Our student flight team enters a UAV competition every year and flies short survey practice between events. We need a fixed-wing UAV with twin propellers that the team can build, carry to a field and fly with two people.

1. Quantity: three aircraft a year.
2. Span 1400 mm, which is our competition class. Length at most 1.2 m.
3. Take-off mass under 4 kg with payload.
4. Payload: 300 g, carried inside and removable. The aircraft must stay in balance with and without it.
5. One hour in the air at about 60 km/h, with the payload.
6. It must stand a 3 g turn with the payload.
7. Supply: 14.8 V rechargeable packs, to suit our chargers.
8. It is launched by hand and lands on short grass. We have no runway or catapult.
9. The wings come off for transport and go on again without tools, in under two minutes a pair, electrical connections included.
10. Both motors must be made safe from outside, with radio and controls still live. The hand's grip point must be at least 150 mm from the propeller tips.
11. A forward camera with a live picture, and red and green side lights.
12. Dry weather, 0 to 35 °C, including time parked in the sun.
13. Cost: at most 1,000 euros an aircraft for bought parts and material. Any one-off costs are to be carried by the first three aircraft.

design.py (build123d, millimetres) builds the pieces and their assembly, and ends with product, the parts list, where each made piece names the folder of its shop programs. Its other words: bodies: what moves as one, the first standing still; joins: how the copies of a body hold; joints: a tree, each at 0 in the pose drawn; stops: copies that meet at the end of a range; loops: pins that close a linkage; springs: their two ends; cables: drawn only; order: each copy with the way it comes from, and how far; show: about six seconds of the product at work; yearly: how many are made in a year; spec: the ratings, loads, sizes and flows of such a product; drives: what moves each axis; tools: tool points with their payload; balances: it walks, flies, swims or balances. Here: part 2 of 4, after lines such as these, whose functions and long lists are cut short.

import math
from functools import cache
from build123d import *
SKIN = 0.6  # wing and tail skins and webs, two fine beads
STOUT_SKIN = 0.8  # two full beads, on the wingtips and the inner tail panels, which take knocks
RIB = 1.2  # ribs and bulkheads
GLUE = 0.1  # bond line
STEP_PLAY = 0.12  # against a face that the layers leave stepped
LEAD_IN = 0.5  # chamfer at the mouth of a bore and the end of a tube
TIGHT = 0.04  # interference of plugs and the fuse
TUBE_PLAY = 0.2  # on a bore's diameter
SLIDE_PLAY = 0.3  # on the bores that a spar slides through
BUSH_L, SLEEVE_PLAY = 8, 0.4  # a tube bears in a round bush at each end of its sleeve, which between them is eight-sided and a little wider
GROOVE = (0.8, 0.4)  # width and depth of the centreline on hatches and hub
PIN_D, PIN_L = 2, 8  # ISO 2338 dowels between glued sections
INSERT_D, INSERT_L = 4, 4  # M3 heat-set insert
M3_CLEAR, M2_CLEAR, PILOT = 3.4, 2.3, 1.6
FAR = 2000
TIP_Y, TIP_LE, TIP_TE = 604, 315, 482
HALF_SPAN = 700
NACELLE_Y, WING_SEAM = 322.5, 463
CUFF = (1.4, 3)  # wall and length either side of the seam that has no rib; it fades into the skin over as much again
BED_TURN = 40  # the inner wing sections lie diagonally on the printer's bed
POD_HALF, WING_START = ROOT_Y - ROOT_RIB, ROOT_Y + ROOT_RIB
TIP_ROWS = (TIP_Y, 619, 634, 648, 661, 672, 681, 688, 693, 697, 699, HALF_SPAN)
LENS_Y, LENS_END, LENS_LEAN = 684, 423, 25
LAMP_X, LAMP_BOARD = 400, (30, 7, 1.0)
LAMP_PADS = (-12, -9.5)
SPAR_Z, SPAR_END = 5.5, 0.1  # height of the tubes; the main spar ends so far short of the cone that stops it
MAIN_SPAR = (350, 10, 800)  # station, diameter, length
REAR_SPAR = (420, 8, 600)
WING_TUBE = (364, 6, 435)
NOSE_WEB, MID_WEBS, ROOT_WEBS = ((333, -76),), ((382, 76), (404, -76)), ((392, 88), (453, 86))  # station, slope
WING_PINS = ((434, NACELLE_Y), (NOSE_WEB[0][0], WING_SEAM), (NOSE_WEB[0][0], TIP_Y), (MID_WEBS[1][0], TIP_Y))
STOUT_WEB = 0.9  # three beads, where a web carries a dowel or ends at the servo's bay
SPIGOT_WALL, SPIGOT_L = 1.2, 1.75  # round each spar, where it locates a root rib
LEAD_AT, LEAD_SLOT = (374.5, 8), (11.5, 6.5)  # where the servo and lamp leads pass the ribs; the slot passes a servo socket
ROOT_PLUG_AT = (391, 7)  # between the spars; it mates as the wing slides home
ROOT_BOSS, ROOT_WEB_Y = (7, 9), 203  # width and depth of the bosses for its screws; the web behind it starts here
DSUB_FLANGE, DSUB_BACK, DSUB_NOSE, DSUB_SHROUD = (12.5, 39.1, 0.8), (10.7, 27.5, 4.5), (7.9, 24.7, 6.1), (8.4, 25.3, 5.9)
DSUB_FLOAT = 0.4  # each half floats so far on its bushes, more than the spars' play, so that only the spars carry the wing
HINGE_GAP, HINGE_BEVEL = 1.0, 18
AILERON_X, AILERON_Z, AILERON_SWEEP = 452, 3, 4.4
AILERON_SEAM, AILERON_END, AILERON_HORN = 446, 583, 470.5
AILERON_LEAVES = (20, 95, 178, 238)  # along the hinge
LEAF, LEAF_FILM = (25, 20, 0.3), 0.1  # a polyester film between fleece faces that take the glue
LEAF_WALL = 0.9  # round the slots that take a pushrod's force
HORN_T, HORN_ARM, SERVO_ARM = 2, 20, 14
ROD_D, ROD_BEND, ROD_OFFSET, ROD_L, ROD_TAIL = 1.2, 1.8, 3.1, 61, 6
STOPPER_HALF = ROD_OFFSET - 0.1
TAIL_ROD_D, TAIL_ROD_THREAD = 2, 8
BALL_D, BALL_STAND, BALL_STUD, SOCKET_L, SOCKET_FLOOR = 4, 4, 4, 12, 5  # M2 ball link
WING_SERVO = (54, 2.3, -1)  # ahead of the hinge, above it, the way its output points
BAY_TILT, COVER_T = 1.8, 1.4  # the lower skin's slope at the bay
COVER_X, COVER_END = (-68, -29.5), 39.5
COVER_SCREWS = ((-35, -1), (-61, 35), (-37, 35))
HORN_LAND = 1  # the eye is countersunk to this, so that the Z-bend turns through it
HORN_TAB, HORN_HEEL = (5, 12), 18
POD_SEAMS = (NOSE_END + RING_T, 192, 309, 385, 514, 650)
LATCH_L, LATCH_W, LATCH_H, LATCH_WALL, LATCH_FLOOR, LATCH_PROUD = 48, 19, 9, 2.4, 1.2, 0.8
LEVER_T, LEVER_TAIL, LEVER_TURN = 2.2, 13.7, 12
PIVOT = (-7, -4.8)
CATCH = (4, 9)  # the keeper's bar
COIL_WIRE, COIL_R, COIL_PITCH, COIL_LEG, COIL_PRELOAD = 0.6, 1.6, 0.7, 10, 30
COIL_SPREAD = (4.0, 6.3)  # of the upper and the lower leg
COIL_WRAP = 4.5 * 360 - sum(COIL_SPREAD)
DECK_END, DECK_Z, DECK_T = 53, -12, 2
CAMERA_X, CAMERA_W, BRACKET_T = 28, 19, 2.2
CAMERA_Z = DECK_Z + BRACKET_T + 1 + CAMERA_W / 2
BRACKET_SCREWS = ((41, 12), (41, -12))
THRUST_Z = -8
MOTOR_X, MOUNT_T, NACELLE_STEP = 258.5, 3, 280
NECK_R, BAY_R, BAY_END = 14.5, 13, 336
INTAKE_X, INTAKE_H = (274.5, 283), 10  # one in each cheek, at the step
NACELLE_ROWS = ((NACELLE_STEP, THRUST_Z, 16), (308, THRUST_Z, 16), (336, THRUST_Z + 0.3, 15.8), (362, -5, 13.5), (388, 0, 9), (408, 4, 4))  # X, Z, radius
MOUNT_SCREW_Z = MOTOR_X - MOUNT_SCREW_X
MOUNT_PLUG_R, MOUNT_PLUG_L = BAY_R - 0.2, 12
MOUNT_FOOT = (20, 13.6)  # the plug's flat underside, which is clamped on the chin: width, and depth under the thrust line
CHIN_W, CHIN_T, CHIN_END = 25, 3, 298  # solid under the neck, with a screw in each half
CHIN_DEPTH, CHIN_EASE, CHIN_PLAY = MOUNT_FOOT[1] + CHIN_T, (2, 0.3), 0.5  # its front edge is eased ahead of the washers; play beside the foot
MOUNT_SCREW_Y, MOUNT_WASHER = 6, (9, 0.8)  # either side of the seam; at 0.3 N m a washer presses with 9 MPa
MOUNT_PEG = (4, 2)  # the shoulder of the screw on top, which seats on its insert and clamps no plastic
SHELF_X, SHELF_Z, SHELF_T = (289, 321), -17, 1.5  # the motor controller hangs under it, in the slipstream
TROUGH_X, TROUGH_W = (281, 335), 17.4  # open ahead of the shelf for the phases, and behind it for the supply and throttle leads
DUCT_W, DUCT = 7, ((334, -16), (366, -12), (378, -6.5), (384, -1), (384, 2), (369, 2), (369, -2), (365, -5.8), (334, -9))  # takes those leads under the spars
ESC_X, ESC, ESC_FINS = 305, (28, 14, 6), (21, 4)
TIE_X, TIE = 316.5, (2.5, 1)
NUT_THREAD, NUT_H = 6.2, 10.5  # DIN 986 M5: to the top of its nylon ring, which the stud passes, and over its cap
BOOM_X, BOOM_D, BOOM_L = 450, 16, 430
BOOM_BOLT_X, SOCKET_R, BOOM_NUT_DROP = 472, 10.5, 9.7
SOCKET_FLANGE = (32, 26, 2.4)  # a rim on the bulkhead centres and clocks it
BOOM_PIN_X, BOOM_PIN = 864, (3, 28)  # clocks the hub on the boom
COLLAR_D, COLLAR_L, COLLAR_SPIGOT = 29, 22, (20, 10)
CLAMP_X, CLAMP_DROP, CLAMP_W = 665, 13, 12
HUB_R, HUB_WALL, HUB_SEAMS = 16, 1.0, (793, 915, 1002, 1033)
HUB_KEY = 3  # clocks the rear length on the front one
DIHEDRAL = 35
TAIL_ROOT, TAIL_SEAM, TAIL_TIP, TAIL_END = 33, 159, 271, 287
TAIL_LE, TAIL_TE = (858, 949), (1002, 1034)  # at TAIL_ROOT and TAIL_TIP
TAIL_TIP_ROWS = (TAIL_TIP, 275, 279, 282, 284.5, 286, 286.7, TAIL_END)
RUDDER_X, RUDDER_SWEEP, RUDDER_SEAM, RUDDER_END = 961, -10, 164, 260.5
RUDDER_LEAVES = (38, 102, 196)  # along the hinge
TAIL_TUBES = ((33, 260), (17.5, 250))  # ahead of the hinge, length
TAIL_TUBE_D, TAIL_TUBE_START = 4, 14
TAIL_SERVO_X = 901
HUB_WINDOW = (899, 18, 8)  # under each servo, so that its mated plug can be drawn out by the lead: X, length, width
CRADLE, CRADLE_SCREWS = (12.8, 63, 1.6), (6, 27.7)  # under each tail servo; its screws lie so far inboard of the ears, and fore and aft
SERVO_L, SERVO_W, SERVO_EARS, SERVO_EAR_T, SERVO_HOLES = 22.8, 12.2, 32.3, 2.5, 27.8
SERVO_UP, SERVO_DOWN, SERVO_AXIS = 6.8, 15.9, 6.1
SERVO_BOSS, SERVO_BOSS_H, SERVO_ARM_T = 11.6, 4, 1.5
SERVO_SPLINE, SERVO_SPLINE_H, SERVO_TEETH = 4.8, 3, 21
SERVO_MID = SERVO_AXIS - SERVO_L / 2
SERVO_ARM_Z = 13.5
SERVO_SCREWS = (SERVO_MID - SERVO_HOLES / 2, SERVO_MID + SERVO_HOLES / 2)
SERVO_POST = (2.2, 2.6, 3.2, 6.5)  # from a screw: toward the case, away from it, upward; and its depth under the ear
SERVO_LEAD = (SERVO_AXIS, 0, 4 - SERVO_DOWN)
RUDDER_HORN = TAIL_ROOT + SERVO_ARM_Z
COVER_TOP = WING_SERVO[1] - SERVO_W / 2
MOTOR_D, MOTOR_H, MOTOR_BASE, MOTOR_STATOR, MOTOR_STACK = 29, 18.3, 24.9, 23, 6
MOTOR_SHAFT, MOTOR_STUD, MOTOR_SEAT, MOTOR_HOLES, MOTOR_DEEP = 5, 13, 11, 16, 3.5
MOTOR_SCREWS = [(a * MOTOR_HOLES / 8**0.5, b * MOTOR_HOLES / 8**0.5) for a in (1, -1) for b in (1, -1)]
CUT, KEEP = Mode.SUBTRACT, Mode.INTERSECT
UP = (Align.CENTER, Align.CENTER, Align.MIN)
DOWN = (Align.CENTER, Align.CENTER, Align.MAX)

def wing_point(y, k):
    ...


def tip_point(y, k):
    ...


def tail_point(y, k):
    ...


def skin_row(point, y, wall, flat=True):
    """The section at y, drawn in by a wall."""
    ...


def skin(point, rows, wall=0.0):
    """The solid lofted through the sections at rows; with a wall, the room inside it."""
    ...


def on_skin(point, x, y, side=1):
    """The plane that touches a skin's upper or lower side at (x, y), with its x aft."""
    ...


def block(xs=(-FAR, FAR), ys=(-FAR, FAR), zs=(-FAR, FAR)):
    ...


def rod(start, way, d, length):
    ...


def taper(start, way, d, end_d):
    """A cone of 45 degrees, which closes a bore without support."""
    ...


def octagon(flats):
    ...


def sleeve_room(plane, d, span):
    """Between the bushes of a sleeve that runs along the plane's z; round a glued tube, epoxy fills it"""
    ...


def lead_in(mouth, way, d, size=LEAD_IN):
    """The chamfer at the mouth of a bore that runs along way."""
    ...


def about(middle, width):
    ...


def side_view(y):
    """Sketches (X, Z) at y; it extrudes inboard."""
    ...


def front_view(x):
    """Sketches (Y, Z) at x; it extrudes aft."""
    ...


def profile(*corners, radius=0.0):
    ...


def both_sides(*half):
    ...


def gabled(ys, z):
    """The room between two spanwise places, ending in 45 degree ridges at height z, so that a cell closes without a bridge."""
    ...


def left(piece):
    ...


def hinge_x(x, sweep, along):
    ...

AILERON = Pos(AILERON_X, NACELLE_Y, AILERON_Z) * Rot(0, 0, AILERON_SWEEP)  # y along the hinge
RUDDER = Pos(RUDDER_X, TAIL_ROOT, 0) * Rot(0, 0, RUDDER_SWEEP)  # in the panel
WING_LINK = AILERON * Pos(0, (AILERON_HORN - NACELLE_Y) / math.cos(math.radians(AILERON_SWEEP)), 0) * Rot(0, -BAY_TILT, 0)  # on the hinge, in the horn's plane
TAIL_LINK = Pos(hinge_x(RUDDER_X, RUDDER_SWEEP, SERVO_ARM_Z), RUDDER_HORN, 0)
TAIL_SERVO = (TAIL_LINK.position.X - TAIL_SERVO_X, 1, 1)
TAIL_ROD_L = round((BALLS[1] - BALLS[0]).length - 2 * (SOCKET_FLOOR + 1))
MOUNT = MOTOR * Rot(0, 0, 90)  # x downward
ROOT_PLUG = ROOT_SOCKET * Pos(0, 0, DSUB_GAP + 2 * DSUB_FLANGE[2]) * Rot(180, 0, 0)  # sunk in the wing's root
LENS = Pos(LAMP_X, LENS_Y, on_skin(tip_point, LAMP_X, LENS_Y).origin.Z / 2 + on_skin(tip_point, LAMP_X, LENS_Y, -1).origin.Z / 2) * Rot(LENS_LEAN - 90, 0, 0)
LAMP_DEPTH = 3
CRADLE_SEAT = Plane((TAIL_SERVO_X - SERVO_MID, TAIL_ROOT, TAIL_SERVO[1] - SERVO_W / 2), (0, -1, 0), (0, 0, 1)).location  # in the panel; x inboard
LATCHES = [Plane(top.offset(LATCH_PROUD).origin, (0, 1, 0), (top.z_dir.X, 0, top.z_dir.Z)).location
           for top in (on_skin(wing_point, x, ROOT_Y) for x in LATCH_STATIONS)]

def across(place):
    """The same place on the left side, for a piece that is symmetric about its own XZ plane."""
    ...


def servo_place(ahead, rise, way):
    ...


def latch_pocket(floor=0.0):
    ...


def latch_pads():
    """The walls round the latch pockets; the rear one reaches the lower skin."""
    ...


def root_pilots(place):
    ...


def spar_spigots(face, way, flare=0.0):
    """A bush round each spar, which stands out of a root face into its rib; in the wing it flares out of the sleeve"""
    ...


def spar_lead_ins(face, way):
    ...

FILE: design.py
def make_camera_bracket():
    inside, top = CAMERA_W / 2 + GLUE, CAMERA_Z + CAMERA_W / 2 + 1.5
    with BuildPart() as bracket:
        with BuildSketch(Plane.XY.offset(DECK_Z)):
            add(profile(*[(x, y) for y, x in both_sides((3, 9), (inside + BRACKET_T, 16), (inside + BRACKET_T, 27), (19, 45))], radius=1))
        extrude(amount=BRACKET_T)
        with BuildSketch(Plane.XZ):
            add(profile((17, DECK_Z), (36, DECK_Z), (36, top + 1), (34.8, top + BRACKET_T), (18.2, top + BRACKET_T), (17, top + 1)))
        extrude(amount=inside + BRACKET_T, both=True)
        add(block(ys=about(0, 2 * inside), zs=(DECK_Z + BRACKET_T, top)), mode=CUT)
        add(rod((CAMERA_X - 2, 0, top), (0, 0, 1), 9, BRACKET_T), mode=CUT)
        add(rod((CAMERA_X, -20, CAMERA_Z), (0, 1, 0), M2_CLEAR, 40), mode=CUT)  # M2 side screws of a 19 mm camera
        add([rod((x, y, DECK_Z), (0, 0, 1), M3_CLEAR, BRACKET_T) for x, y in BRACKET_SCREWS], mode=CUT)
        add(rod((BRACKET_SCREWS[0][0] + 1, 0, DECK_Z), (0, 0, 1), 4.5, BRACKET_T), mode=CUT)
    return bracket.part


# ======== Wing latches
def latch_frame(way):
    """Half of the frame, open toward the joint."""
    with BuildPart() as frame:
        add(block((0, way * LATCH_L / 2), about(0, LATCH_W), (-LATCH_H, 0)))
        add(block((0, way * (LATCH_L / 2 - LATCH_WALL)), about(0, LATCH_W - 2 * LATCH_WALL), (LATCH_FLOOR - LATCH_H, 0)), mode=CUT)
    return frame.part


def make_latch_base():
    turn = math.radians(LEVER_TURN)
    stop = PIVOT[1] + (-PIVOT[1] - LEVER_T) * math.cos(turn) - LEVER_TAIL * math.sin(turn)
    with BuildPart() as base:
        add(latch_frame(-1))
        add(block((-2, 0), about(0, LATCH_W), (-LATCH_H, -LEVER_T)))  # the shut lever lies on this sill
        add(block((-LATCH_L / 2, PIVOT[0] - LEVER_TAIL + 1.5), about(0, LATCH_W), (-LATCH_H, stop)))  # and its pressed tail on this
        add(rod((PIVOT[0], -LATCH_W, PIVOT[1]), (0, 1, 0), PIN_D + GLUE, 2 * LATCH_W), mode=CUT)  # snug, so that the hook sits true
    return base.part


def make_latch_keeper():
    top = -LEVER_T - 0.3
    with BuildPart() as keeper:
        add(latch_frame(1))
        with BuildSketch(Plane.XZ):
            add(profile((CATCH[0], -LATCH_H), (CATCH[0], top - 1.5), (CATCH[0] + 2, top), (CATCH[1], top), (CATCH[1], -LATCH_H)))
        extrude(amount=LATCH_W / 2, both=True)
    return keeper.part


def make_latch_lever():
    tail, nose, hook = PIVOT[0] - LEVER_TAIL, LATCH_L / 2 - LATCH_WALL - 0.4, CATCH[1] + 0.3
    with BuildPart() as lever:
        with BuildSketch(Plane.XZ):
            add(profile((tail, 0), (tail, -LEVER_T), (hook, -LEVER_T), (hook, PIVOT[1]), (hook + 2.5, PIVOT[1]), (hook + 8, -LEVER_T), (nose, -LEVER_T), (nose, 0)))
            with Locations(PIVOT):
                Circle(2.6)
                Rectangle(5.2, 3, align=(Align.CENTER, Align.MIN))
                Circle((PIN_D + SLIDE_PLAY) / 2, mode=CUT)
        extrude(amount=LATCH_W / 2 - LATCH_WALL - 0.25, both=True)
        add(block(about(PIVOT[0], 6), about(0, 5.6), (-LATCH_H, -LEVER_T)), mode=CUT)  # room for the coil
    return lever.part


def coil_path():
    """The torsion spring's centre line about z: lower leg, coil, upper leg."""
    height = COIL_PITCH * COIL_WRAP / 360
    coil = Pos(0, 0, -height / 2) * Rot(0, 0, 270 + COIL_SPREAD[1]) * Edge.make_helix(COIL_PITCH, height, COIL_R)
    first, last = (Vector(0, 0, COIL_LEG / COIL_R).cross(coil @ end) for end in (0, 1))
    return Edge.make_line(coil @ 0 - first, coil @ 0), coil, Edge.make_line(coil @ 1, coil @ 1 + last)


def make_latch_spring():
    edges = coil_path()
    with BuildPart() as spring:
        with BuildSketch(Plane(edges[0] @ 0, z_dir=edges[0] % 0)):
            Circle(COIL_WIRE / 2)
        sweep(path=Wire(edges))
    return spring.part


# ======== Wings and control surfaces
def behind_hinge(x, sweep, origin, ys, ahead):
    """The cut-out for a control surface, with streamwise ends."""
    with BuildPart() as cut:
        with BuildSketch():
            add(profile(*[(hinge_x(x, sweep, y - origin) - ahead, y) for y in ys], (x + 200, ys[1]), (x + 200, ys[0])))
        extrude(amount=40, both=True)
    return cut.part


def leaf_slots(hinge, leaves):
    return [hinge * block(about(0, LEAF[0] + 1), about(y, LEAF[1] + 5), about(0, LEAF[2] + 2 * GLUE)) for y in leaves]


def leaf_pockets(hinge, leaves, wall=SKIN):
    """Walls round the slots, tapered so that they print either way up"""
    reach, half = LEAF[0] / 2 + 1.5, LEAF[1] / 2 + 3.5
    with BuildPart() as pockets:
        with BuildSketch():
            with Locations(*[(0, y) for y in leaves]):
                add(profile((-reach, -half), (0, -half - reach), (reach, -half), (reach, half), (0, half + reach), (-reach, half)))
        extrude(amount=LEAF[2] / 2 + GLUE + wall, both=True)
    return hinge * pockets.part


def web_shapes(tubes, slanted, wall):
    """Sleeves on upright webs, and slanted webs, as seen from the side: one face each."""
    with BuildSketch() as shapes:
        for x, d, _ in tubes:
            with Locations((x, SPAR_Z)):
                add(octagon(d + SLEEVE_PLAY + 2 * wall))
                Rectangle(wall, 40)
        for x, slope in slanted:
            with Locations((x, SPAR_Z)):
                Rectangle(35, wall, rotation=slope)
    return shapes.faces().sort_by(Axis.X)


def webs(ys, tubes=(), slanted=(), wall=SKIN):
    """Between two spanwise places"""
    with BuildPart() as part:
        with BuildSketch(side_view(max(ys))):
            add(web_shapes(tubes, slanted, wall))
        extrude(amount=abs(ys[1] - ys[0]))
    return part.part


def cuffed_room(end, slanted=()):
    """The cells from the open seam to a rib. At the seam, skin, sleeve and webs thicken to a cuff, which widens the glue face"""
    way, (cuff, length) = math.copysign(1, end - WING_SEAM), CUFF
    rows = sorted([(WING_SEAM - way, cuff), (WING_SEAM + way * length, cuff), (WING_SEAM + way * 2 * length, SKIN), (end, SKIN)])
    with BuildPart() as room:
        add(Solid.make_loft([skin_row(wing_point, *row) for row in rows], ruled=True))
        for shapes in zip(*[web_shapes((WING_TUBE,), slanted, wall) for _, wall in rows]):
            loft([side_view(y) * shape for (y, _), shape in zip(rows, shapes)], ruled=True, mode=CUT)
    return room.part


def wing_bores():
    spars = [rod((x, 0, SPAR_Z), (0, 1, 0), d + SLIDE_PLAY, length / 2 + end) for (x, d, length), end in ((MAIN_SPAR, SPAR_END), (REAR_SPAR, 0.5))]
    return [*spars, rod((WING_TUBE[0], 0, SPAR_Z), (0, 1, 0), WING_TUBE[1] + TUBE_PLAY, WING_START + WING_TUBE[2] + 0.5)]


def wing_sleeves(ys, *tubes):
    """The rooms in one section's sleeves."""
    ends = {MAIN_SPAR: MAIN_SPAR[2] / 2, REAR_SPAR: REAR_SPAR[2] / 2, WING_TUBE: WING_START + WING_TUBE[2]}
    return [sleeve_room(Plane((tube[0], 0, SPAR_Z), (1, 0, 0), (0, 1, 0)), tube[1], (ys[0], min(ys[1], ends[tube]))) for tube in tubes]


def pin_bosses():
    with BuildPart() as bosses:
        with Locations(*[Location((x, y, SPAR_Z), (turn, 0, 0)) for x, y in WING_PINS for turn in (90, -90)]):
            Cylinder(2.4, PIN_L / 2 + 1.5, align=UP)
            with Locations((0, 0, PIN_L / 2 + 1.5)):
                Cone(2.4, 0.2, 3, align=UP)
    return bosses.part


def pin_holes():
    return [rod((x, y - PIN_L / 2 - 0.5, SPAR_Z), (0, 1, 0), PIN_D + 2 * GLUE, PIN_L + 1) for x, y in WING_PINS]


def lead_hole(y):
    with BuildPart() as hole:
        with BuildSketch(side_view(y)):
            with Locations(LEAD_AT):
                RectangleRounded(*LEAD_SLOT, 1.5)
        extrude(amount=RIB + 0.1, both=True)
    return hole.part


def aileron_cut(wall=0.0):
    return behind_hinge(AILERON_X, AILERON_SWEEP, NACELLE_Y, (NACELLE_Y - 1, HALF_SPAN if wall else AILERON_END), HINGE_GAP / 2 + wall)


def chin_outline(depth, width=CHIN_W):
    """Across the neck, with x downward from the thrust line."""
    with BuildSketch() as outline:
        RectangleRounded(depth, width, 2, align=(Align.MIN, Align.CENTER))
    return outline.sketch


def nacelle_chin():
    """Takes the motor mount's foot, and fades into the nacelle"""
    front, full = MOTOR_X + MOUNT_T, chin_outline(CHIN_DEPTH)
    with BuildPart() as chin:
        for x, outline in ((front, chin_outline(CHIN_DEPTH - CHIN_EASE[1])), (front + CHIN_EASE[0], full), (NACELLE_STEP - 2, full), (CHIN_END, chin_outline(12, 16))):
            with BuildSketch(Plane(MOUNT).offset(MOTOR_X - x)):
                add(outline)
        loft(ruled=True)
    return chin.part


def nacelle_half(way):
    with BuildPart() as nacelle:
        for x, z, r in NACELLE_ROWS:
            with BuildSketch(Plane((x, NACELLE_Y, z), (0, -way, 0), (1, 0, 0))):
                Circle(r)
        loft()
        add(rod((MOTOR_X + MOUNT_T, NACELLE_Y, THRUST_Z), (1, 0, 0), 2 * NECK_R, NACELLE_STEP - MOTOR_X))
        add(nacelle_chin())
        add(block(ys=(NACELLE_Y, way * FAR)), mode=KEEP)
    return nacelle.part


def nacelle_bay():
    with BuildPart() as bay:
        add(rod((MOTOR_X, NACELLE_Y, THRUST_Z), (1, 0, 0), 2 * BAY_R, BAY_END - MOTOR_X))
        add(block(SHELF_X, zs=(-FAR, SHELF_Z + SHELF_T)), mode=CUT)
        add(block(TROUGH_X, about(NACELLE_Y, TROUGH_W), (-40, SHELF_Z)))
        add([block(about(TIE_X, TIE[0] + 1), (NACELLE_Y + way * (ESC[1] / 2 - GLUE), NACELLE_Y + way * TROUGH_W / 2), (-40, THRUST_Z)) for way in (1, -1)])
        add(block(INTAKE_X, about(NACELLE_Y, 2 * NECK_R - 0.6), about(THRUST_Z, INTAKE_H)))
        add(block((INTAKE_X[0], NACELLE_STEP), about(NACELLE_Y, 40), about(THRUST_Z, INTAKE_H)))
        add(MOUNT * block((0, MOUNT_FOOT[1]), about(0, MOUNT_FOOT[0] + CHIN_PLAY), (-MOUNT_T - MOUNT_PLUG_L - 0.5, 0)))
        add([MOUNT * rod((0, way * MOUNT_SCREW_Y, MOUNT_SCREW_Z), (1, 0, 0), M3_CLEAR, 20) for way in (1, -1)])
        add(MOUNT * rod((0, 0, MOUNT_SCREW_Z), (-1, 0, 0), MOUNT_PEG[0] + TUBE_PLAY, 20))
    return bay.part


def nacelle_duct():
    """Open in the parting face, so that the leads are laid in before the next section covers it"""
    with BuildPart() as duct:
        with BuildSketch(side_view(NACELLE_Y + 1)):
            add(profile(*DUCT))
        extrude(amount=DUCT_W + 1)
    return duct.part


def root_corbels():
    """They grow out of the tubes' sleeves at 45 degrees, and carry the root plug"""
    (height, depth), face = ROOT_BOSS, ROOT_PLUG.position.Y
    with BuildPart() as corbels:
        with BuildSketch(Plane.XY.offset(ROOT_PLUG_AT[1])):
            for web, way in ((WING_TUBE[0], -1), (REAR_SPAR[0], 1)):
                edge = ROOT_PLUG_AT[0] + way * (DSUB_BACK[1] / 2 + DSUB_FLOAT + GLUE)
                add(profile((web, face), (edge, face), (edge, face + depth), (web, face + depth + abs(web - edge))))
        extrude(amount=height / 2, both=True)
    return corbels.part


@cache
def make_wing_inner_right():
    ys = (WING_START, NACELLE_Y)
    with BuildPart() as cells:
        add(skin(wing_point, (WING_START - 1, NACELLE_Y - RIB), SKIN))
        add(webs((0, FAR), (MAIN_SPAR, WING_TUBE, REAR_SPAR), ROOT_WEBS[1:]), mode=CUT)
        add(webs((ROOT_WEB_Y, FAR), (), ROOT_WEBS[:1]), mode=CUT)
        add([*latch_pads(), pin_bosses(), root_corbels()], mode=CUT)
    with BuildPart() as wing:
        add(skin(wing_point, ys))
        add(nacelle_half(-1))
        add(cells.part, mode=CUT)
        add(spar_spigots(WING_START, -1, SPIGOT_WALL - 0.3))
        add([*wing_bores(), nacelle_bay(), lead_hole(NACELLE_Y), *pin_holes()], mode=CUT)
        add([*spar_lead_ins(WING_START, -1), nacelle_duct(), *root_pilots(ROOT_PLUG), *wing_sleeves(ys, MAIN_SPAR, WING_TUBE, REAR_SPAR)], mode=CUT)
        add([place * latch_pocket(GLUE) for place in LATCHES], mode=CUT)
    with BuildPart() as turned:
        add(wing.part, rotation=(0, BED_TURN, 0))
    return turned.part


def make_wing_inner_left():
    return left(make_wing_inner_right())


@cache
def make_wing_middle_right():
    ys = (NACELLE_Y, WING_SEAM)
    with BuildPart() as cells:
        add(cuffed_room(NACELLE_Y + RIB, MID_WEBS))
        add(webs((0, FAR), (), NOSE_WEB, STOUT_WEB), mode=CUT)
        add(aileron_cut(RIB), mode=CUT)
        add(webs((0, MAIN_SPAR[2] / 2 + 6.5), (MAIN_SPAR,)), mode=CUT)
        add([leaf_pockets(AILERON, AILERON_LEAVES[:2]), pin_bosses()], mode=CUT)
    with BuildPart() as wing:
        add(skin(wing_point, ys))
        add(aileron_cut(), mode=CUT)
        add(nacelle_half(1))
        add(cells.part, mode=CUT)
        add([*wing_bores(), nacelle_bay(), lead_hole(NACELLE_Y), *pin_holes(), *leaf_slots(AILERON, AILERON_LEAVES)], mode=CUT)
        add(taper((MAIN_SPAR[0], MAIN_SPAR[2] / 2 + SPAR_END, SPAR_Z), (0, 1, 0), MAIN_SPAR[1] + SLIDE_PLAY, 1), mode=CUT)
        add(wing_sleeves(ys, MAIN_SPAR, WING_TUBE), mode=CUT)
    return wing.part


def make_wing_middle_left():
    return left(make_wing_middle_right())


@cache
def make_wing_outer_right():
    ys, bay_end = (WING_SEAM, TIP_Y), 509
    with BuildPart() as cells:
        add(cuffed_room(TIP_Y - RIB))
        add(webs((0, FAR), (), NOSE_WEB, STOUT_WEB), mode=CUT)
        add(aileron_cut(RIB), mode=CUT)
        add(webs((bay_end - 2, FAR), (), MID_WEBS, STOUT_WEB), mode=CUT)
        add([leaf_pockets(AILERON, AILERON_LEAVES[2:]), pin_bosses()], mode=CUT)
        with BuildSketch(front_view(WING_TUBE[0])):  # frame round the servo bay
            add(profile((WING_SEAM - 2, -10), (bay_end + 13, -10), (bay_end, 3), (WING_SEAM - 2, 3)))
        extrude(amount=52, mode=CUT)
    with BuildPart() as wing:
        add(skin(wing_point, ys))
        add(aileron_cut(), mode=CUT)
        add(cells.part, mode=CUT)
        add([wing_bores()[2], lead_hole(TIP_Y), *pin_holes(), *leaf_slots(AILERON, AILERON_LEAVES)], mode=CUT)
        add(wing_sleeves(ys, WING_TUBE), mode=CUT)
        add(WING_LINK * block((COVER_X[0] - 0.2, COVER_X[1] + 0.2), (-20, COVER_END + 0.2), (-20, COVER_TOP)), mode=CUT)
        with BuildSketch(Plane(WING_LINK).offset(4)):  # the servo's bay, narrowing to a slot for its arm
            fore, aft, slot = COVER_X[0] + 1.7, COVER_X[1] - 1.7, (-WING_SERVO[0] - 9, -WING_SERVO[0] + 10.5)
            add(profile((fore, 30.5), (fore, 9), (slot[0], 5.5), (slot[0], -20), (slot[1], -20), (slot[1], -4), (aft, 9.5), (aft, 30.5)))
        extrude(amount=-24, mode=CUT)
        add([WING_LINK * rod((x, y, -10), (0, 0, 1), PILOT, 14) for x, y in COVER_SCREWS], mode=CUT)
    return wing.part


def make_wing_outer_left():
    return left(make_wing_outer_right())


@cache
def make_servo_cover_right():
    servo = servo_place(*WING_SERVO)
    with BuildPart() as cover:
        with BuildSketch(Plane.XY.offset(COVER_TOP)):
            inboard = [(x, (WING_SEAM + 0.3 - AILERON_HORN) - x * math.tan(math.radians(AILERON_SWEEP))) for x in COVER_X]
            add(profile(*inboard, (COVER_X[1], COVER_END), (COVER_X[0], COVER_END), radius=1))
            with Locations(*COVER_SCREWS):
                Circle(M2_CLEAR / 2, mode=CUT)
            with Locations((-WING_SERVO[0], -4)):  # the arm swings here
                Rectangle(19, 10.5, mode=CUT)
        extrude(amount=-COVER_T)
        for x, way in zip(SERVO_SCREWS, (-1, 1)):
            add(servo * block((x - way * 2.2, x + way * 3), (-3.2, SERVO_W / 2 + 0.5), (-6.5, 0)))
            add(servo * rod((x, 0, 0), (0, 0, -1), PILOT, 6.5), mode=CUT)
    return cover.part


def make_servo_cover_left():
    return left(make_servo_cover_right())


def lens_box(gap=0.0):
    with BuildPart() as box:
        add(LENS * block((-80, LENS_END - LAMP_X - gap), about(0, 60), (gap, 40)))
    return box.part


@cache
def make_wingtip_right():
    length, width, _ = LAMP_BOARD
    with BuildPart() as cells:
        add(skin(tip_point, (TIP_Y + RIB, *TIP_ROWS[1:6]), STOUT_SKIN))
        add(gabled((0, TIP_ROWS[5] - 0.5), 12), mode=KEEP)
        add([webs((0, FAR), (), ((NOSE_WEB[0][0], 90), (MID_WEBS[1][0], 90)), STOUT_SKIN), pin_bosses()], mode=CUT)
    with BuildPart() as tip:
        add(skin(tip_point, TIP_ROWS))
        add(cells.part, mode=CUT)
        add([lens_box(), lead_hole(TIP_Y), *pin_holes()], mode=CUT)
        add([rod((x, TIP_Y - 1, 3), (0, 1, 0), 4, 3 * RIB) for x in (325, 440)], mode=CUT)  # vents
        add(LENS * block(about(0, length + 0.4), about(0, width + 0.4), (-LAMP_DEPTH - STEP_PLAY, 1)), mode=CUT)
        add(LENS * rod((sum(LAMP_PADS) / 2, 0, 0), (0, 0, -1), 5.4, 18), mode=CUT)
    return tip.part


def make_wingtip_left():
    return left(make_wingtip_right())


@cache
def make_lens_right():
    with BuildPart() as lens:
        add(skin(tip_point, TIP_ROWS))
        add(lens_box(STEP_PLAY), mode=KEEP)
    return lens.part


def make_lens_left():
    return left(make_lens_right())


def make_green_lamp_board():
    with BuildPart() as board:
        with BuildSketch():
            Rectangle(*LAMP_BOARD[:2])
            with Locations(*[(x, 0) for x in LAMP_PADS]):
                Circle(0.4, mode=CUT)
        extrude(amount=LAMP_BOARD[2])
    return board.part


def make_red_lamp_board():
    return make_green_lamp_board()


def surface_wedge(hinge, inset=0.0):
    """Bevels a control surface's nose so that it can swing."""
    nose, lean = HINGE_GAP / 2 + inset, math.tan(math.radians(HINGE_BEVEL))
    with BuildPart() as wedge:
        with BuildSketch(Plane.XZ):
            add(profile(*[(x, z) for z, x in both_sides((1.1, nose), (21.1, nose + 20 * lean), (21.1, 100))]))
        extrude(amount=400, both=True)
    return hinge * wedge.part


def surface_pin(hinge, y):
    """The dowel between a control surface's two lengths"""
    origin, along = hinge.position, Plane(hinge).y_dir
    return origin + along * ((y - origin.Y) / along.Y) + Vector(8, 0, -0.3 if origin.Z else 0)

def control_surface(point, hinge, ys, seam, leaves, link):
    """One length of an aileron or ruddervator: hollow, closed at both ends."""
    ends = tuple(y + way * (PIN_L / 2 - 1 if y == seam else RIB) for y, way in zip(ys, (1, -1)))
    horn_y, slant = link.position.Y, Plane(link).x_dir.Y
    slot_top = horn_y + HORN_T / 2 + GLUE + slant * HORN_TAB[1]
    with BuildPart() as cells:
        add(skin(point, ys, SKIN))
        add(gabled(ends, hinge.position.Z), mode=KEEP)
        add(surface_wedge(hinge, RIB), mode=KEEP)
        add(leaf_pockets(hinge, leaves, LEAF_WALL if ys[0] < horn_y < ys[1] else SKIN), mode=CUT)
        with BuildSketch(Plane(link)):  # solid round the horn's slot
            add(profile((-5, -23), (HORN_TAB[1] + 2, -2.5), (HORN_TAB[1] + 2, 3.5), (-5, 3.5)))
        extrude(amount=15, both=True, mode=CUT)
    with BuildPart() as slot:
        add(link * block((HORN_TAB[0] - GLUE, HORN_TAB[1] + GLUE), (-HORN_T / 2 - GLUE, 4), about(0, 30)))
        add(block(ys=(0, slot_top)), mode=KEEP)
    with BuildPart() as surface:
        add(skin(point, ys))
        add(surface_wedge(hinge), mode=KEEP)
        add(cells.part, mode=CUT)
        add(leaf_slots(hinge, leaves), mode=CUT)
        add(rod(surface_pin(hinge, seam) - Vector(0, PIN_L / 2, 0), (0, 1, 0), PIN_D + 2 * GLUE, PIN_L), mode=CUT)
        add(slot.part, mode=CUT)
    return surface.part


@cache
def make_aileron_inner_right():
    return control_surface(wing_point, AILERON, (NACELLE_Y + HINGE_GAP, AILERON_SEAM), AILERON_SEAM, AILERON_LEAVES, WING_LINK)


def make_aileron_inner_left():
    return left(make_aileron_inner_right())


@cache
def make_aileron_outer_right():
    return control_surface(wing_point, AILERON, (AILERON_SEAM, AILERON_END - HINGE_GAP), AILERON_SEAM, AILERON_LEAVES, WING_LINK)


def make_aileron_outer_left():
    return left(make_aileron_outer_right())


def control_horn(point, link, bore):
    """Its tab fills the slot and its heel lies on the lower skin"""
    def on(x, side):
        p = (link * Pos(x, 0, 0)).position
        return x, Plane(link).to_local_coords(on_skin(point, p.X, p.Y, side).origin).Z - GLUE

    heel = on(HORN_HEEL, -1)
    with BuildPart() as horn:
        with BuildSketch(Plane.XZ):
            add(profile(on(HORN_TAB[0], 1), on(HORN_TAB[1], 1), on(HORN_TAB[1], -1), heel, (HORN_HEEL, heel[1] - 2),
                        (2, -HORN_ARM - 1.8), (-2.4, -HORN_ARM + 1.2), on(HORN_TAB[0], -1)))
            with Locations((0, -HORN_ARM)):
                Circle(2.9)
                Circle(bore / 2, mode=CUT)
        extrude(amount=HORN_T / 2, both=True)
    return horn.part


def make_aileron_horn():
    bore = ROD_D + 0.3
    with BuildPart() as horn:
        add(control_horn(wing_point, WING_LINK, bore))
        add([lead_in((0, way * HORN_T / 2, -HORN_ARM), (0, -way, 0), bore, (HORN_T - HORN_LAND) / 2) for way in (1, -1)], mode=CUT)
    return horn.part


def make_tail_horn():
    return control_horn(tail_point, TAIL_LINK, M2_CLEAR - 0.1)


def make_tail_rod():
    """Threaded M2 at both ends"""
    with BuildPart() as part:
        Cylinder(TAIL_ROD_D / 2, TAIL_ROD_L)
    return part.part


def make_pushrod():
    """Its Z-bend lies on the z axis"""
    with BuildPart() as pushrod:
        with BuildLine(Plane.XZ) as path:
            FilletPolyline((ROD_L, -ROD_OFFSET), (0, -ROD_OFFSET), (0, ROD_OFFSET), (-ROD_TAIL, ROD_OFFSET), radius=ROD_BEND)
        with BuildSketch(Plane((ROD_L, 0, -ROD_OFFSET), z_dir=(1, 0, 0))):
            Circle(ROD_D / 2)
        sweep(path=path.line)
    return pushrod.part


def make_motor_mount():
    """A flange for the motor's 16 mm cross of M3 screws, on a plug that enters the nacelle along -z; x is downward."""
    (width, foot), boss = MOUNT_FOOT, INSERT_L + 0.2
    with BuildPart() as mount:
        with BuildSketch():
            Circle(NECK_R)
            add(chin_outline(CHIN_DEPTH - CHIN_EASE[1]))
        extrude(amount=-MOUNT_T)
        with BuildSketch(Plane.XY.offset(-MOUNT_T)):
            Circle(MOUNT_PLUG_R)
            Circle(MOUNT_PLUG_R - 1.7, mode=CUT)
            with Locations((2.8 - MOUNT_PLUG_R, 0)):
                Rectangle(3.8, 8)
            with Locations((foot - 3, 0)):
                RectangleRounded(6, width, 1)
            with Locations((foot - boss - 2, 0)):
                Rectangle(4, 2 * MOUNT_SCREW_Y, mode=CUT)
            with PolarLocations(MOTOR_HOLES / 2, 4, 45):
                Circle(3.7, mode=CUT)
        extrude(amount=-MOUNT_PLUG_L)
        chamfer(mount.faces().sort_by(Axis.Z)[0].outer_wire().edges(), LEAD_IN)
        with BuildSketch():
            Circle(3.5)
            with PolarLocations(MOTOR_HOLES / 2, 4, 45):
                Circle(M3_CLEAR / 2)
            with Locations((0, -8.8), (0, 8.8)):  # leads and cooling air
                SlotOverall(6.4, 4.4)
        extrude(amount=-MOUNT_T, mode=CUT)
        add(rod((-MOUNT_PLUG_R, 0, MOUNT_SCREW_Z), (1, 0, 0), INSERT_D, 7), mode=CUT)
        add([rod((foot, way * MOUNT_SCREW_Y, MOUNT_SCREW_Z), (-1, 0, 0), INSERT_D, 7) for way in (1, -1)], mode=CUT)
    return mount.part


# ======== Boom and tail
def make_boom_socket():
    face, start, (width, height, thick) = POD_SEAMS[4] - RIB, BOOM_X - 1.5, SOCKET_FLANGE
    with BuildPart() as socket:
        with BuildSketch():
            add(profile((start, 0), (face - thick, 0), (face - thick, height / 2 - 0.5), (face - 9, SOCKET_R - 0.5), (start, SOCKET_R - 0.5)))
        revolve(axis=Axis.X)
        with BuildSketch(front_view(face)):
            RectangleRounded(width, height, 4)
        extrude(amount=-thick)
        with BuildSketch(Plane.XZ):  # seats for the cross bolt's head and nut
            add(profile(*[(BOOM_BOLT_X + x, z) for x, z in ((-5, SOCKET_R), (5, SOCKET_R), (10, 6), (12, -6), (5, -SOCKET_R - 2.4), (-5, -SOCKET_R - 2.4))]))
        extrude(amount=4.5, both=True)
        with BuildSketch(Plane.XY.offset(-BOOM_NUT_DROP)):
            with Locations((BOOM_BOLT_X, 0)):
                RegularPolygon(5.5 / 2 + GLUE, 6, major_radius=False)
        extrude(amount=-4, mode=CUT)
        add(rod((BOOM_X, 0, 0), (1, 0, 0), BOOM_D + TUBE_PLAY, face - BOOM_X), mode=CUT)
        add([rod((start, 0, 0), (1, 0, 0), BOOM_D - 2, 2), taper((BOOM_X, 0, 0), (-1, 0, 0), BOOM_D + TUBE_PLAY, BOOM_D - 2)], mode=CUT)
        add([rod((BOOM_BOLT_X, 0, -20), (0, 0, 1), M3_CLEAR - 0.2, 40), lead_in((face, 0, 0), (-1, 0, 0), BOOM_D + TUBE_PLAY)], mode=CUT)
    return socket.part


def make_boom_collar():
    face, (spigot_d, spigot_l), r = POD_SEAMS[5], COLLAR_SPIGOT, COLLAR_D / 2
    with BuildPart() as collar:
        with BuildSketch():
            add(profile((face - spigot_l, 0), (face - spigot_l, spigot_d / 2 - 0.5), (face - spigot_l + 0.5, spigot_d / 2), (face, spigot_d / 2), (face, r), (face + 4, r),
                        (face + 4.6, r - 0.6), (face + 5.2, r), (face + COLLAR_L - 0.6, r), (face + COLLAR_L, r - 0.6), (face + COLLAR_L, 0)))
        revolve(axis=Axis.X)
        with BuildSketch(Plane.XZ):  # clamp lugs
            add(profile((face + 6, -10), (face + 10, -CLAMP_DROP - 5), (face + COLLAR_L, -CLAMP_DROP - 5), (face + COLLAR_L, -10)))
        extrude(amount=CLAMP_W / 2, both=True)
        add(rod((face - spigot_l, 0, 0), (1, 0, 0), BOOM_D + TUBE_PLAY, spigot_l + COLLAR_L), mode=CUT)
        add(lead_in((face + COLLAR_L, 0, 0), (-1, 0, 0), BOOM_D + TUBE_PLAY), mode=CUT)
        add(block((face + 2, FAR), about(0, 1.2), (-FAR, 0)), mode=CUT)
        add(rod((CLAMP_X, -20, -CLAMP_DROP), (0, 1, 0), M3_CLEAR, 40), mode=CUT)
        add(rod((CLAMP_X, CLAMP_W / 2, -CLAMP_DROP), (0, 1, 0), 7, 10), mode=CUT)
        with BuildSketch(side_view(2.5 - CLAMP_W / 2)):  # pocket for the nut
            with Locations((CLAMP_X, -CLAMP_DROP)):
                RegularPolygon(5.5 / 2 + 0.1, 6, major_radius=False)
        extrude(amount=12, mode=CUT)
    return collar.part


def tail_tube_places():
    along = Plane(RUDDER).y_dir
    points = [(RUDDER * Pos(-ahead, 0, 0)).position for ahead, _ in TAIL_TUBES]
    return [Plane(p + along * ((TAIL_TUBE_START - p.Y) / along.Y), z_dir=along).location for p in points]


def tail_bores():
    return [place * rod((0, 0, -0.3), (0, 0, 1), TAIL_TUBE_D + TUBE_PLAY, length + 0.8) for place, (_, length) in zip(tail_tube_places(), TAIL_TUBES)]


def tail_sleeves(ys):
    """The rooms in one section's sleeves."""
    first, last = ((y - TAIL_TUBE_START) / Plane(RUDDER).y_dir.Y for y in ys)
    return [sleeve_room(Plane(place), TAIL_TUBE_D, (first, min(last, length))) for place, (_, length) in zip(tail_tube_places(), TAIL_TUBES)]


def tail_webs(wall):
    with BuildPart() as part:
        with BuildSketch(Plane.XZ):
            with Locations(*[(-ahead, 0) for ahead, _ in TAIL_TUBES]):
                add(octagon(TAIL_TUBE_D + SLEEVE_PLAY + 2 * wall))
                Rectangle(wall, 30)
        extrude(amount=300, both=True)
    return RUDDER * part.part


def rudder_cut(wall=0.0):
    return behind_hinge(RUDDER_X, RUDDER_SWEEP, TAIL_ROOT, (TAIL_ROOT - 2, TAIL_END if wall else RUDDER_END), HINGE_GAP / 2 + wall)


def tail_section(ys, wall, solid=()):
    """Open toward the root, closed by a rib at its outer end."""
    with BuildPart() as cells:
        add(skin(tail_point, (ys[0] - 1, ys[1] - RIB), wall))
        add([rudder_cut(RIB), tail_webs(wall), leaf_pockets(RUDDER, RUDDER_LEAVES, wall), *solid], mode=CUT)
    with BuildPart() as section:
        add(skin(tail_point, ys))
        add([rudder_cut(), cells.part], mode=CUT)
        add([*tail_bores(), *leaf_slots(RUDDER, RUDDER_LEAVES)], mode=CUT)
        add(tail_sleeves(ys), mode=CUT)
    return section.part


def servo_notch():
    """Room for the servo's ears, their screws, its gear case and its arm in the panel's root."""
    ears, case = TAIL_SERVO_X - SERVO_MID, SERVO_L / 2 + 0.5
    front, back = ears - SERVO_EARS / 2 - 1.4, ears + SERVO_EARS / 2 + 0.4
    low, ledge, lid, arm = TAIL_ROOT - 3, TAIL_ROOT + SERVO_EAR_T + 2.1, TAIL_ROOT + SERVO_UP + 0.4, RUDDER_HORN + 3
    with BuildPart() as notch:
        with BuildSketch():
            add(profile((front, low), (back, low), (back, ledge), (ears + case, ledge), (ears + case, lid), (TAIL_SERVO_X + 10.2, lid),
                        (TAIL_SERVO_X + 9.6, arm), (TAIL_SERVO_X - 8, arm), (TAIL_SERVO_X - 9, ledge), (front, ledge)))
        extrude(amount=20, both=True)
    return notch.part


def cradle_screws():
    return [(CRADLE_SCREWS[0], way * CRADLE_SCREWS[1]) for way in (1, -1)]


def make_servo_cradle():
    """A tail servo lies on it and is screwed to its two posts; it goes into the hub from below"""
    (width, length, thick), (near, far, rise, depth) = CRADLE, SERVO_POST
    with BuildPart() as cradle:
        with BuildSketch():
            with Locations((width / 2 + 0.2, 0)):
                RectangleRounded(width, length, 1)
            with Locations(*cradle_screws()):
                Circle(M2_CLEAR / 2, mode=CUT)
        extrude(amount=-thick)
        for way in (1, -1):
            y = way * SERVO_HOLES / 2
            add(block((0, depth), (y - way * near, y + way * far), (-thick, SERVO_W / 2 + rise)))
            add(rod((0, y, SERVO_W / 2), (1, 0, 0), PILOT, depth), mode=CUT)
    return cradle.part


def cradle_room(aft):
    """The seat of the plate, the slots for the posts, and the pilot holes; aft: the way along y to the tail"""
    (width, length, _), (_, far, rise, depth) = CRADLE, SERVO_POST
    with BuildPart() as room:
        add(block((-1, width + 0.4), about(0, length + 0.4), (-8, 0)))
        for way, end in ((-aft, SERVO_DOWN - 1), (aft, depth + 0.3)):  # the front slot passes the lead too; the rear one stops short of the tube
            add(block((-1, end), (0, way * (SERVO_HOLES / 2 + far + 0.2)), (-8, SERVO_W / 2 + rise + 0.3)))
        add([rod((x, y, 0), (0, 0, 1), PILOT, 8) for x, y in cradle_screws()])
    return room.part


def make_tail_inner():
    with BuildPart() as surround:  # solid round the servo, as far back as the front tube
        add(block((TAIL_SERVO_X - 14, FAR), (0, RUDDER_HORN + 20), about(0, 24)))
        add([RUDDER * block((-TAIL_TUBES[0][0], FAR)), gabled((RUDDER_HORN + 3 + RIB, FAR), 0)], mode=CUT)
    with BuildPart() as section:
        add(tail_section((TAIL_ROOT, TAIL_SEAM), STOUT_SKIN, [surround.part]))
        add(servo_notch(), mode=CUT)
    return section.part


def make_tail_outer():
    return tail_section((TAIL_SEAM, TAIL_TIP), SKIN)


def make_tail_tip():
    with BuildPart() as tip:
        add(skin(tail_point, TAIL_TIP_ROWS))
        with BuildSketch(side_view(TAIL_TIP)):  # lightening pocket
            with Locations((TAIL_LE[1] + 44, 0)):
                SlotOverall(32, 3.6)
        extrude(amount=-9, mode=CUT)
        add(tail_bores(), mode=CUT)
    return tip.part


def make_ruddervator_inner():
    return control_surface(tail_point, RUDDER, (TAIL_ROOT + 1.2, RUDDER_SEAM), RUDDER_SEAM, RUDDER_LEAVES, TAIL_LINK)


def make_ruddervator_outer():
    return control_surface(tail_point, RUDDER, (RUDDER_SEAM, RUDDER_END - 1.2), RUDDER_SEAM, RUDDER_LEAVES, TAIL_LINK)


@cache
def tail_hub():
    """The hub about the X axis, with both panel roots, before it is parted."""
    start, seam, back, end = HUB_SEAMS
    inside, boom_end = HUB_R - HUB_WALL, BOOM_X + BOOM_L
    panels = (Rot(DIHEDRAL, 0, 0), Rot(180 - DIHEDRAL, 0, 0))
    servos = [side(Rot(DIHEDRAL, 0, 0) * TAIL_LINK * servo_place(*TAIL_SERVO)) for side in (Location, across)]
    seats = [side(Rot(DIHEDRAL, 0, 0) * CRADLE_SEAT) for side in (Location, across)]
    with BuildPart() as root_cells:
        add(skin(tail_point, (HUB_R - 6, TAIL_ROOT - RIB), HUB_WALL))
        add(block((TAIL_SERVO_X - SERVO_MID - CRADLE[1] / 2 - 2, RUDDER_X - 14)), mode=CUT)
    with BuildPart() as room:
        with BuildSketch():
            add(profile((start + 3, 0), (start + 3, inside - 4), (start + 11, inside), (back, inside), (back, 0)))
        revolve(axis=Axis.X)
        add([panel * root_cells.part for panel in panels])
        with BuildSketch(front_view(start)):  # the boom's sleeve on four webs
            add(octagon(BOOM_D + TUBE_PLAY + 2 * RIB))
            with PolarLocations(HUB_R - 4, 4):
                Rectangle(7.4, RIB)
        extrude(amount=boom_end + 3 - start, mode=CUT)
        with BuildSketch():  # boss for the cross pin
            add(profile((BOOM_PIN_X - 6, 0), (BOOM_PIN_X, -4), (BOOM_PIN_X + 6, 0), (BOOM_PIN_X, 4)))
        extrude(amount=HUB_R, both=True, mode=CUT)
    with BuildPart() as hub:
        with BuildSketch():
            with BuildLine():
                Spline((start, HUB_R - 4.5), (start + 14, HUB_R), tangents=((1, 1.4), (1, 0)))
                Polyline((start + 14, HUB_R), (back, HUB_R), (back, 0), (start, 0), (start, HUB_R - 4.5))
            make_face()
        revolve(axis=Axis.X)
        add([panel * skin(tail_point, (HUB_R - 4, TAIL_ROOT)) for panel in panels])
        add(room.part, mode=CUT)
        add([rod((start, 0, 0), (1, 0, 0), BOOM_D + TUBE_PLAY, boom_end - start), rod((boom_end, 0, 0), (1, 0, 0), BOOM_D - 2, 4),
             taper((boom_end, 0, 0), (1, 0, 0), BOOM_D + TUBE_PLAY, BOOM_D - 3)], mode=CUT)
        add([lead_in((start, 0, 0), (1, 0, 0), BOOM_D + TUBE_PLAY), rod((BOOM_PIN_X, 0, -HUB_R - 1), (0, 0, 1), BOOM_PIN[0] + GLUE, BOOM_PIN[1] + 1.2)], mode=CUT)
        add([panel * bore for panel in panels for bore in tail_bores()], mode=CUT)
        add([seat * cradle_room(aft) for seat, aft in zip(seats, (1, -1))], mode=CUT)
        for servo in servos:
            add(servo * block(about(SERVO_MID, SERVO_L + 0.5), about(0, 24), (-SERVO_DOWN - 0.3, 1)), mode=CUT)
            add(servo * block((SERVO_AXIS, SERVO_AXIS + 8), about(0, 5), (-SERVO_DOWN - 6, SERVO_LEAD[2] + 2)), mode=CUT)  # way for the lead
            with BuildSketch(Plane(servo).offset(-SERVO_DOWN)):  # and for its plug
                with Locations((TAIL_SERVO_X - HUB_WINDOW[0], 0)):
                    RectangleRounded(*HUB_WINDOW[1:], 2)
            extrude(amount=-8, mode=CUT)
        add(block(ys=about(0, GROOVE[0]), zs=(HUB_R - GROOVE[1], HUB_R + 1)), mode=CUT)
    return hub.part


def hub_length(first, last, collar):
    """The front length ends in a slotted lip, which locates the rear one by its bore and key"""
    inside = HUB_R - HUB_WALL
    with BuildPart() as length:
        add(tail_hub())
        add(block((first, last)), mode=KEEP)
        if collar:
            with BuildSketch():
                add(profile((last - 4, inside + 0.3), (last, inside + 0.3), (last, inside - 0.1), (last + 3, inside - 0.1), (last + 3, inside - 1.3), (last - 2, inside - 1.3)))
            revolve(axis=Axis.X)
            add(block((last, last + 4), about(0, HUB_KEY + 2 * GLUE), (-HUB_R, 0)), mode=CUT)
        else:
            add(block((first, first + 6), about(0, HUB_KEY), (-inside - 0.3, 1.5 - inside)))
    return length.part


def make_hub_front():
    return hub_length(*HUB_SEAMS[:2], True)


def make_hub_rear():
    return hub_length(*HUB_SEAMS[1:3], False)


def make_hub_cone():
    back, end = HUB_SEAMS[2:]
    inside = HUB_R - HUB_WALL
    with BuildPart() as cone:
        with BuildSketch():
            with BuildLine():
                outer = Spline((back, HUB_R), (end - 9, 10.6), (end, 0), tangents=((1, 0), (0, -1)))
                Polyline((end, 0), (end - 4, 0), (end - 14, 10.8), (back + 4, inside - 1.6), (back, inside - 1.6), (back, HUB_R))
            make_face()
        revolve(axis=Axis.X)
        with BuildSketch(Plane.XZ):  # the centreline runs on to the tip
            with BuildLine():
                floor = Spline((back, HUB_R - GROOVE[1]), (end - 9.3, 10.3), (end - GROOVE[1], 0), tangents=((1, 0), (0, -1)))
                Polyline(floor @ 1, (end + 1, 0), (end + 1, HUB_R + 1), (back, HUB_R + 1), floor @ 0)
            make_face()
        extrude(amount=GROOVE[0] / 2, both=True, mode=CUT)
    return cone.part


# ======== Bought parts
def tube(d, bore, length):
    with BuildPart() as part:
        Cylinder(d / 2, length, align=UP)
        chamfer(part.edges().filter_by(GeomType.CIRCLE), min(LEAD_IN, 0.4 * (d - bore) / 2))
        Cylinder(bore / 2, length, align=UP, mode=CUT)
    return part.part


def make_boom():
    with BuildPart() as boom:
        add(tube(BOOM_D, BOOM_D - 2, BOOM_L))
        add(rod((-BOOM_D, 0, BOOM_BOLT_X - BOOM_X), (1, 0, 0), M3_CLEAR - 0.2, 2 * BOOM_D), mode=CUT)
        add(rod((-BOOM_D, 0, BOOM_PIN_X - BOOM_X), (1, 0, 0), BOOM_PIN[0] + GLUE, 2 * BOOM_D), mode=CUT)
    return boom.part


def make_main_spar():
    return tube(MAIN_SPAR[1], MAIN_SPAR[1] - 2, MAIN_SPAR[2])


def make_rear_spar():
    return tube(REAR_SPAR[1], REAR_SPAR[1] - 2, REAR_SPAR[2])


def make_wing_tube():
    return tube(WING_TUBE[1], WING_TUBE[1] - 2, WING_TUBE[2])


def make_front_tail_tube():
    return tube(TAIL_TUBE_D, 2.5, TAIL_TUBES[0][1])


def make_rear_tail_tube():
    return tube(TAIL_TUBE_D, 2.5, TAIL_TUBES[1][1])


def hinge_leaf(way):
    """A polyester hinge from its fold to one end; only the film bends."""
    with BuildPart() as leaf:
        add(block((way * 0.05, way * HINGE_GAP / 2), about(0, LEAF[1]), about(0, LEAF_FILM)))
        add(block((way * HINGE_GAP / 2, way * LEAF[0] / 2), about(0, LEAF[1]), about(0, LEAF[2])))
    return leaf.part


def make_link_ball():
    with BuildPart() as ball:
        Sphere(BALL_D / 2)
        Cylinder(0.9, BALL_STAND, align=UP)
        with BuildSketch(Plane.XY.offset(BALL_STAND)):
            RegularPolygon(2, 6, major_radius=False)
        extrude(amount=-1.2)
        add(rod((0, 0, BALL_STAND), (0, 0, 1), 2, BALL_STUD))
    return ball.part


def make_link_socket():
    with BuildPart() as socket:
        Cylinder(BALL_D / 2 + 1, 2.8)
        add(rod((2.5, 0, 0), (1, 0, 0), 3.6, SOCKET_L - 2.5))
        Sphere(BALL_D / 2 + 0.03, mode=CUT)
        add(rod((SOCKET_FLOOR, 0, 0), (1, 0, 0), TAIL_ROD_D, SOCKET_L), mode=CUT)
    return socket.part


def heat_insert(d, outside, length):
    with BuildPart() as insert:
        Cylinder(outside / 2, length, align=DOWN)
        Cylinder(d / 2, length, align=DOWN, mode=CUT)
    return insert.part


def dowel(d, length):
    with BuildPart() as pin:
        Cylinder(d / 2, length, align=UP)
        chamfer(pin.edges().filter_by(GeomType.CIRCLE), d / 10)
    return pin.part


def screw(d, length, head_d, head_h, crown, key=0.0, point=0.0):
    """crown: the top's diameter; key: a hexagon socket, else a cross recess; point: a tapping screw's tip."""
    tip = point or 0.12 * d
    with BuildPart() as part:
        with BuildSketch(Plane.XZ):
            with BuildLine():
                shoulder = head_h - min((head_d - crown) / 2, head_h - 0.25)
                Polyline((crown / 2, head_h), (0, head_h), (0, -length), (0.2 if point else d / 2 - tip, -length), (d / 2, tip - length), (d / 2, 0), (head_d / 2, 0), (head_d / 2, shoulder))
                RadiusArc((head_d / 2, shoulder), (crown / 2, head_h), -0.9 * (head_d - crown))
            make_face()
        revolve(axis=Axis.Z)
        with BuildSketch(Plane.XY.offset(head_h)):
            if key:
                RegularPolygon(key / 2, 6, major_radius=False)
            else:
                Rectangle(d, d / 4)
                Rectangle(d / 4, d)
        extrude(amount=-0.6 * head_h, mode=CUT)
    return part.part


def button_screw(length):
    return screw(3, length, 5.7, 1.65, 2.5, key=2)


def make_motor_screw():
    with BuildPart() as part:
        add(button_screw(6))
        Cylinder(3.45, 0.6, align=UP)  # its flange
    return part.part


def make_mount_screw():
    """Its captive washer stands on z = 0."""
    with BuildPart() as part:
        Cylinder(MOUNT_WASHER[0] / 2, MOUNT_WASHER[1], align=UP)
        add(Pos(0, 0, MOUNT_WASHER[1]) * button_screw(8))
    return part.part


def make_mount_peg():
    """Its shoulder stands on z = 0."""
    with BuildPart() as part:
        Cylinder((MOUNT_PEG[0] - TIGHT) / 2, MOUNT_PEG[1], align=UP)
        add(Pos(0, 0, MOUNT_PEG[1]) * screw(3, MOUNT_PEG[1] + INSERT_L, 6, 1.5, 5, key=2))
    return part.part


def cap_screw(length):
    return screw(3, length, 5.5, 3, 5, key=2.5)


def pan_screw(length):
    return screw(2, length, 4, 1.6, 2.4)


def tapping_screw(length):
    return screw(2, length, 3.8, 1.66, 2.6, point=1.6)


def nut(d, flats, height, collar=0.0):
    with BuildPart() as part:
        with BuildSketch():
            RegularPolygon(flats / 2, 6, major_radius=False)
        extrude(amount=height)
        if collar:
            with Locations((0, 0, height)):
                Cone(0.47 * flats, 0.4 * flats, collar, align=UP)
        Cylinder(d / 2, height + collar, align=UP, mode=CUT)
    return part.part


def make_propeller_nut():
    with BuildPart() as part:
        add(nut(MOTOR_SHAFT, 8, 4))
        with BuildSketch(Plane.XZ):
            with BuildLine():
                Polyline((0, NUT_H), (0, NUT_H - 1), (2.7, NUT_THREAD + 1.6), (2.7, NUT_THREAD), (MOTOR_SHAFT / 2, NUT_THREAD), (MOTOR_SHAFT / 2, 4), (3.8, 4), (3.8, NUT_H - 3.8))
                RadiusArc((3.8, NUT_H - 3.8), (0, NUT_H), -3.8)
            make_face()
        revolve(axis=Axis.Z)
    return part.part


def make_set_screw():
    with BuildPart() as part:
        Cylinder(1.5, 3, align=DOWN)
        chamfer(part.edges().sort_by(Axis.Z)[0], 0.35)
        with BuildSketch():
            RegularPolygon(0.75, 6, major_radius=False)
        extrude(amount=-1.2, mode=CUT)
    return part.part


def make_rod_connector():
    """The pushrod passes along x; the pin goes through the servo's arm."""
    with BuildPart() as part:
        Cylinder(2.5, 2 * STOPPER_HALF)
        with Locations((0, 0, STOPPER_HALF)):
            Cylinder(1, 4, align=UP)
        add(rod((-3, 0, 0), (1, 0, 0), ROD_D + 0.05, 6), mode=CUT)
        Cylinder(1.5, STOPPER_HALF, align=DOWN, mode=CUT)
    return part.part


def make_servo_case():
    with BuildPart() as case:
        with Locations((SERVO_MID, 0, (SERVO_UP - SERVO_DOWN) / 2)):
            Box(SERVO_L, SERVO_W, SERVO_UP + SERVO_DOWN)
        fillet(case.edges().filter_by(Axis.Z), 0.6)
        for z in (3.6, -10.2):  # seams between lid, middle and floor
            with BuildSketch(Plane.XY.offset(z)):
                with Locations((SERVO_MID, 0)):
                    Rectangle(SERVO_L + 1, SERVO_W + 1)
                    Rectangle(SERVO_L - 0.5, SERVO_W - 0.5, mode=CUT)
            extrude(amount=0.25, mode=CUT)
        with BuildSketch():
            with Locations((SERVO_MID, 0)):
                RectangleRounded(SERVO_EARS, SERVO_W, 1)
            with Locations(*[(x, 0) for x in SERVO_SCREWS]):
                Circle(1.1, mode=CUT)
        extrude(amount=SERVO_EAR_T)
        with BuildSketch(Plane.XY.offset(SERVO_UP)):
            Circle(SERVO_BOSS / 2)
            with Locations((-6.6, 0)):
                Circle(2.8)
        extrude(amount=SERVO_BOSS_H)
        add(rod((0, 0, SERVO_UP + SERVO_BOSS_H), (0, 0, -1), SERVO_SPLINE + 0.1, 2), mode=CUT)
        with Locations(SERVO_LEAD):
            Box(3, 3.9, 1.7, mode=CUT)
    return case.part


def make_servo_output():
    with BuildPart() as output:
        add(rod((0, 0, SERVO_UP + SERVO_BOSS_H - 2), (0, 0, 1), SERVO_SPLINE, SERVO_SPLINE_H + 2))
        with Locations((0, 0, SERVO_UP + SERVO_BOSS_H + 0.4)):
            with PolarLocations(SERVO_SPLINE / 2, SERVO_TEETH):
                Box(0.5, 0.3, SERVO_SPLINE_H, align=UP, mode=CUT)
    return output.part


def make_servo_arm():
    low, top = SERVO_UP + SERVO_BOSS_H + 0.5, SERVO_ARM_Z + SERVO_ARM_T
    with BuildPart() as arm:
        with BuildSketch(Plane.XY.offset(SERVO_ARM_Z)):
            add(profile((0, -2.9), (SERVO_ARM, -2.3), (SERVO_ARM, 2.3), (0, 2.9)))
            with Locations((SERVO_ARM, 0)):
                Circle(2.3)
                Circle(1.04, mode=CUT)
            with Locations((7.5, 0), (10.3, 0)):
                Circle(0.5, mode=CUT)
        extrude(amount=SERVO_ARM_T)
        add(rod((0, 0, low), (0, 0, 1), SERVO_SPLINE + 2.4, top - low))
        add(rod((0, 0, low), (0, 0, 1), SERVO_SPLINE - TIGHT, SERVO_SPLINE_H - 0.5), mode=CUT)
        with Locations((0, 0, low)):
            with PolarLocations(SERVO_SPLINE / 2, SERVO_TEETH):
                Box(0.4, 0.28, SERVO_SPLINE_H, align=UP)
        add(rod((0, 0, top), (0, 0, 1), 3.6, 1))  # its screw
        with Locations((0, 0, top + 1)):
            Box(2.4, 0.5, 1, mode=CUT)
            Box(0.5, 2.4, 1, mode=CUT)
    return arm.part


def make_motor_base():
    with BuildPart() as base:
        with BuildSketch():
            Circle(MOTOR_BASE / 2)
            with PolarLocations(MOTOR_BASE / 2, 4):
                Circle(MOTOR_BASE * 0.17, mode=CUT)  # open between the four arms
            with Locations(*MOTOR_SCREWS):
                Circle(1.5, mode=CUT)
        extrude(amount=MOTOR_DEEP)
        Cylinder(MOTOR_STATOR * 0.2, MOTOR_H - 3, align=UP)  # bearing tube
        Cylinder(MOTOR_STATOR * 0.1 + 0.04, MOTOR_H, align=UP, mode=CUT)
    return base.part


def make_motor_windings():
    with BuildPart() as stator:
        with Locations((0, 0, (MOTOR_DEEP + MOTOR_H - 2.6) / 2)):
            Cylinder(MOTOR_STATOR / 2, MOTOR_STACK)
            Cylinder(MOTOR_STATOR / 2 - 1, MOTOR_H - 3.4 - MOTOR_DEEP)
            Cylinder(MOTOR_STATOR * 0.2, MOTOR_H, mode=CUT)
            with PolarLocations(MOTOR_STATOR * 0.42, 12, 15):
                Box(MOTOR_STATOR * 0.3, MOTOR_STATOR * 0.04, MOTOR_H, mode=CUT)  # between twelve coils
    return stator.part
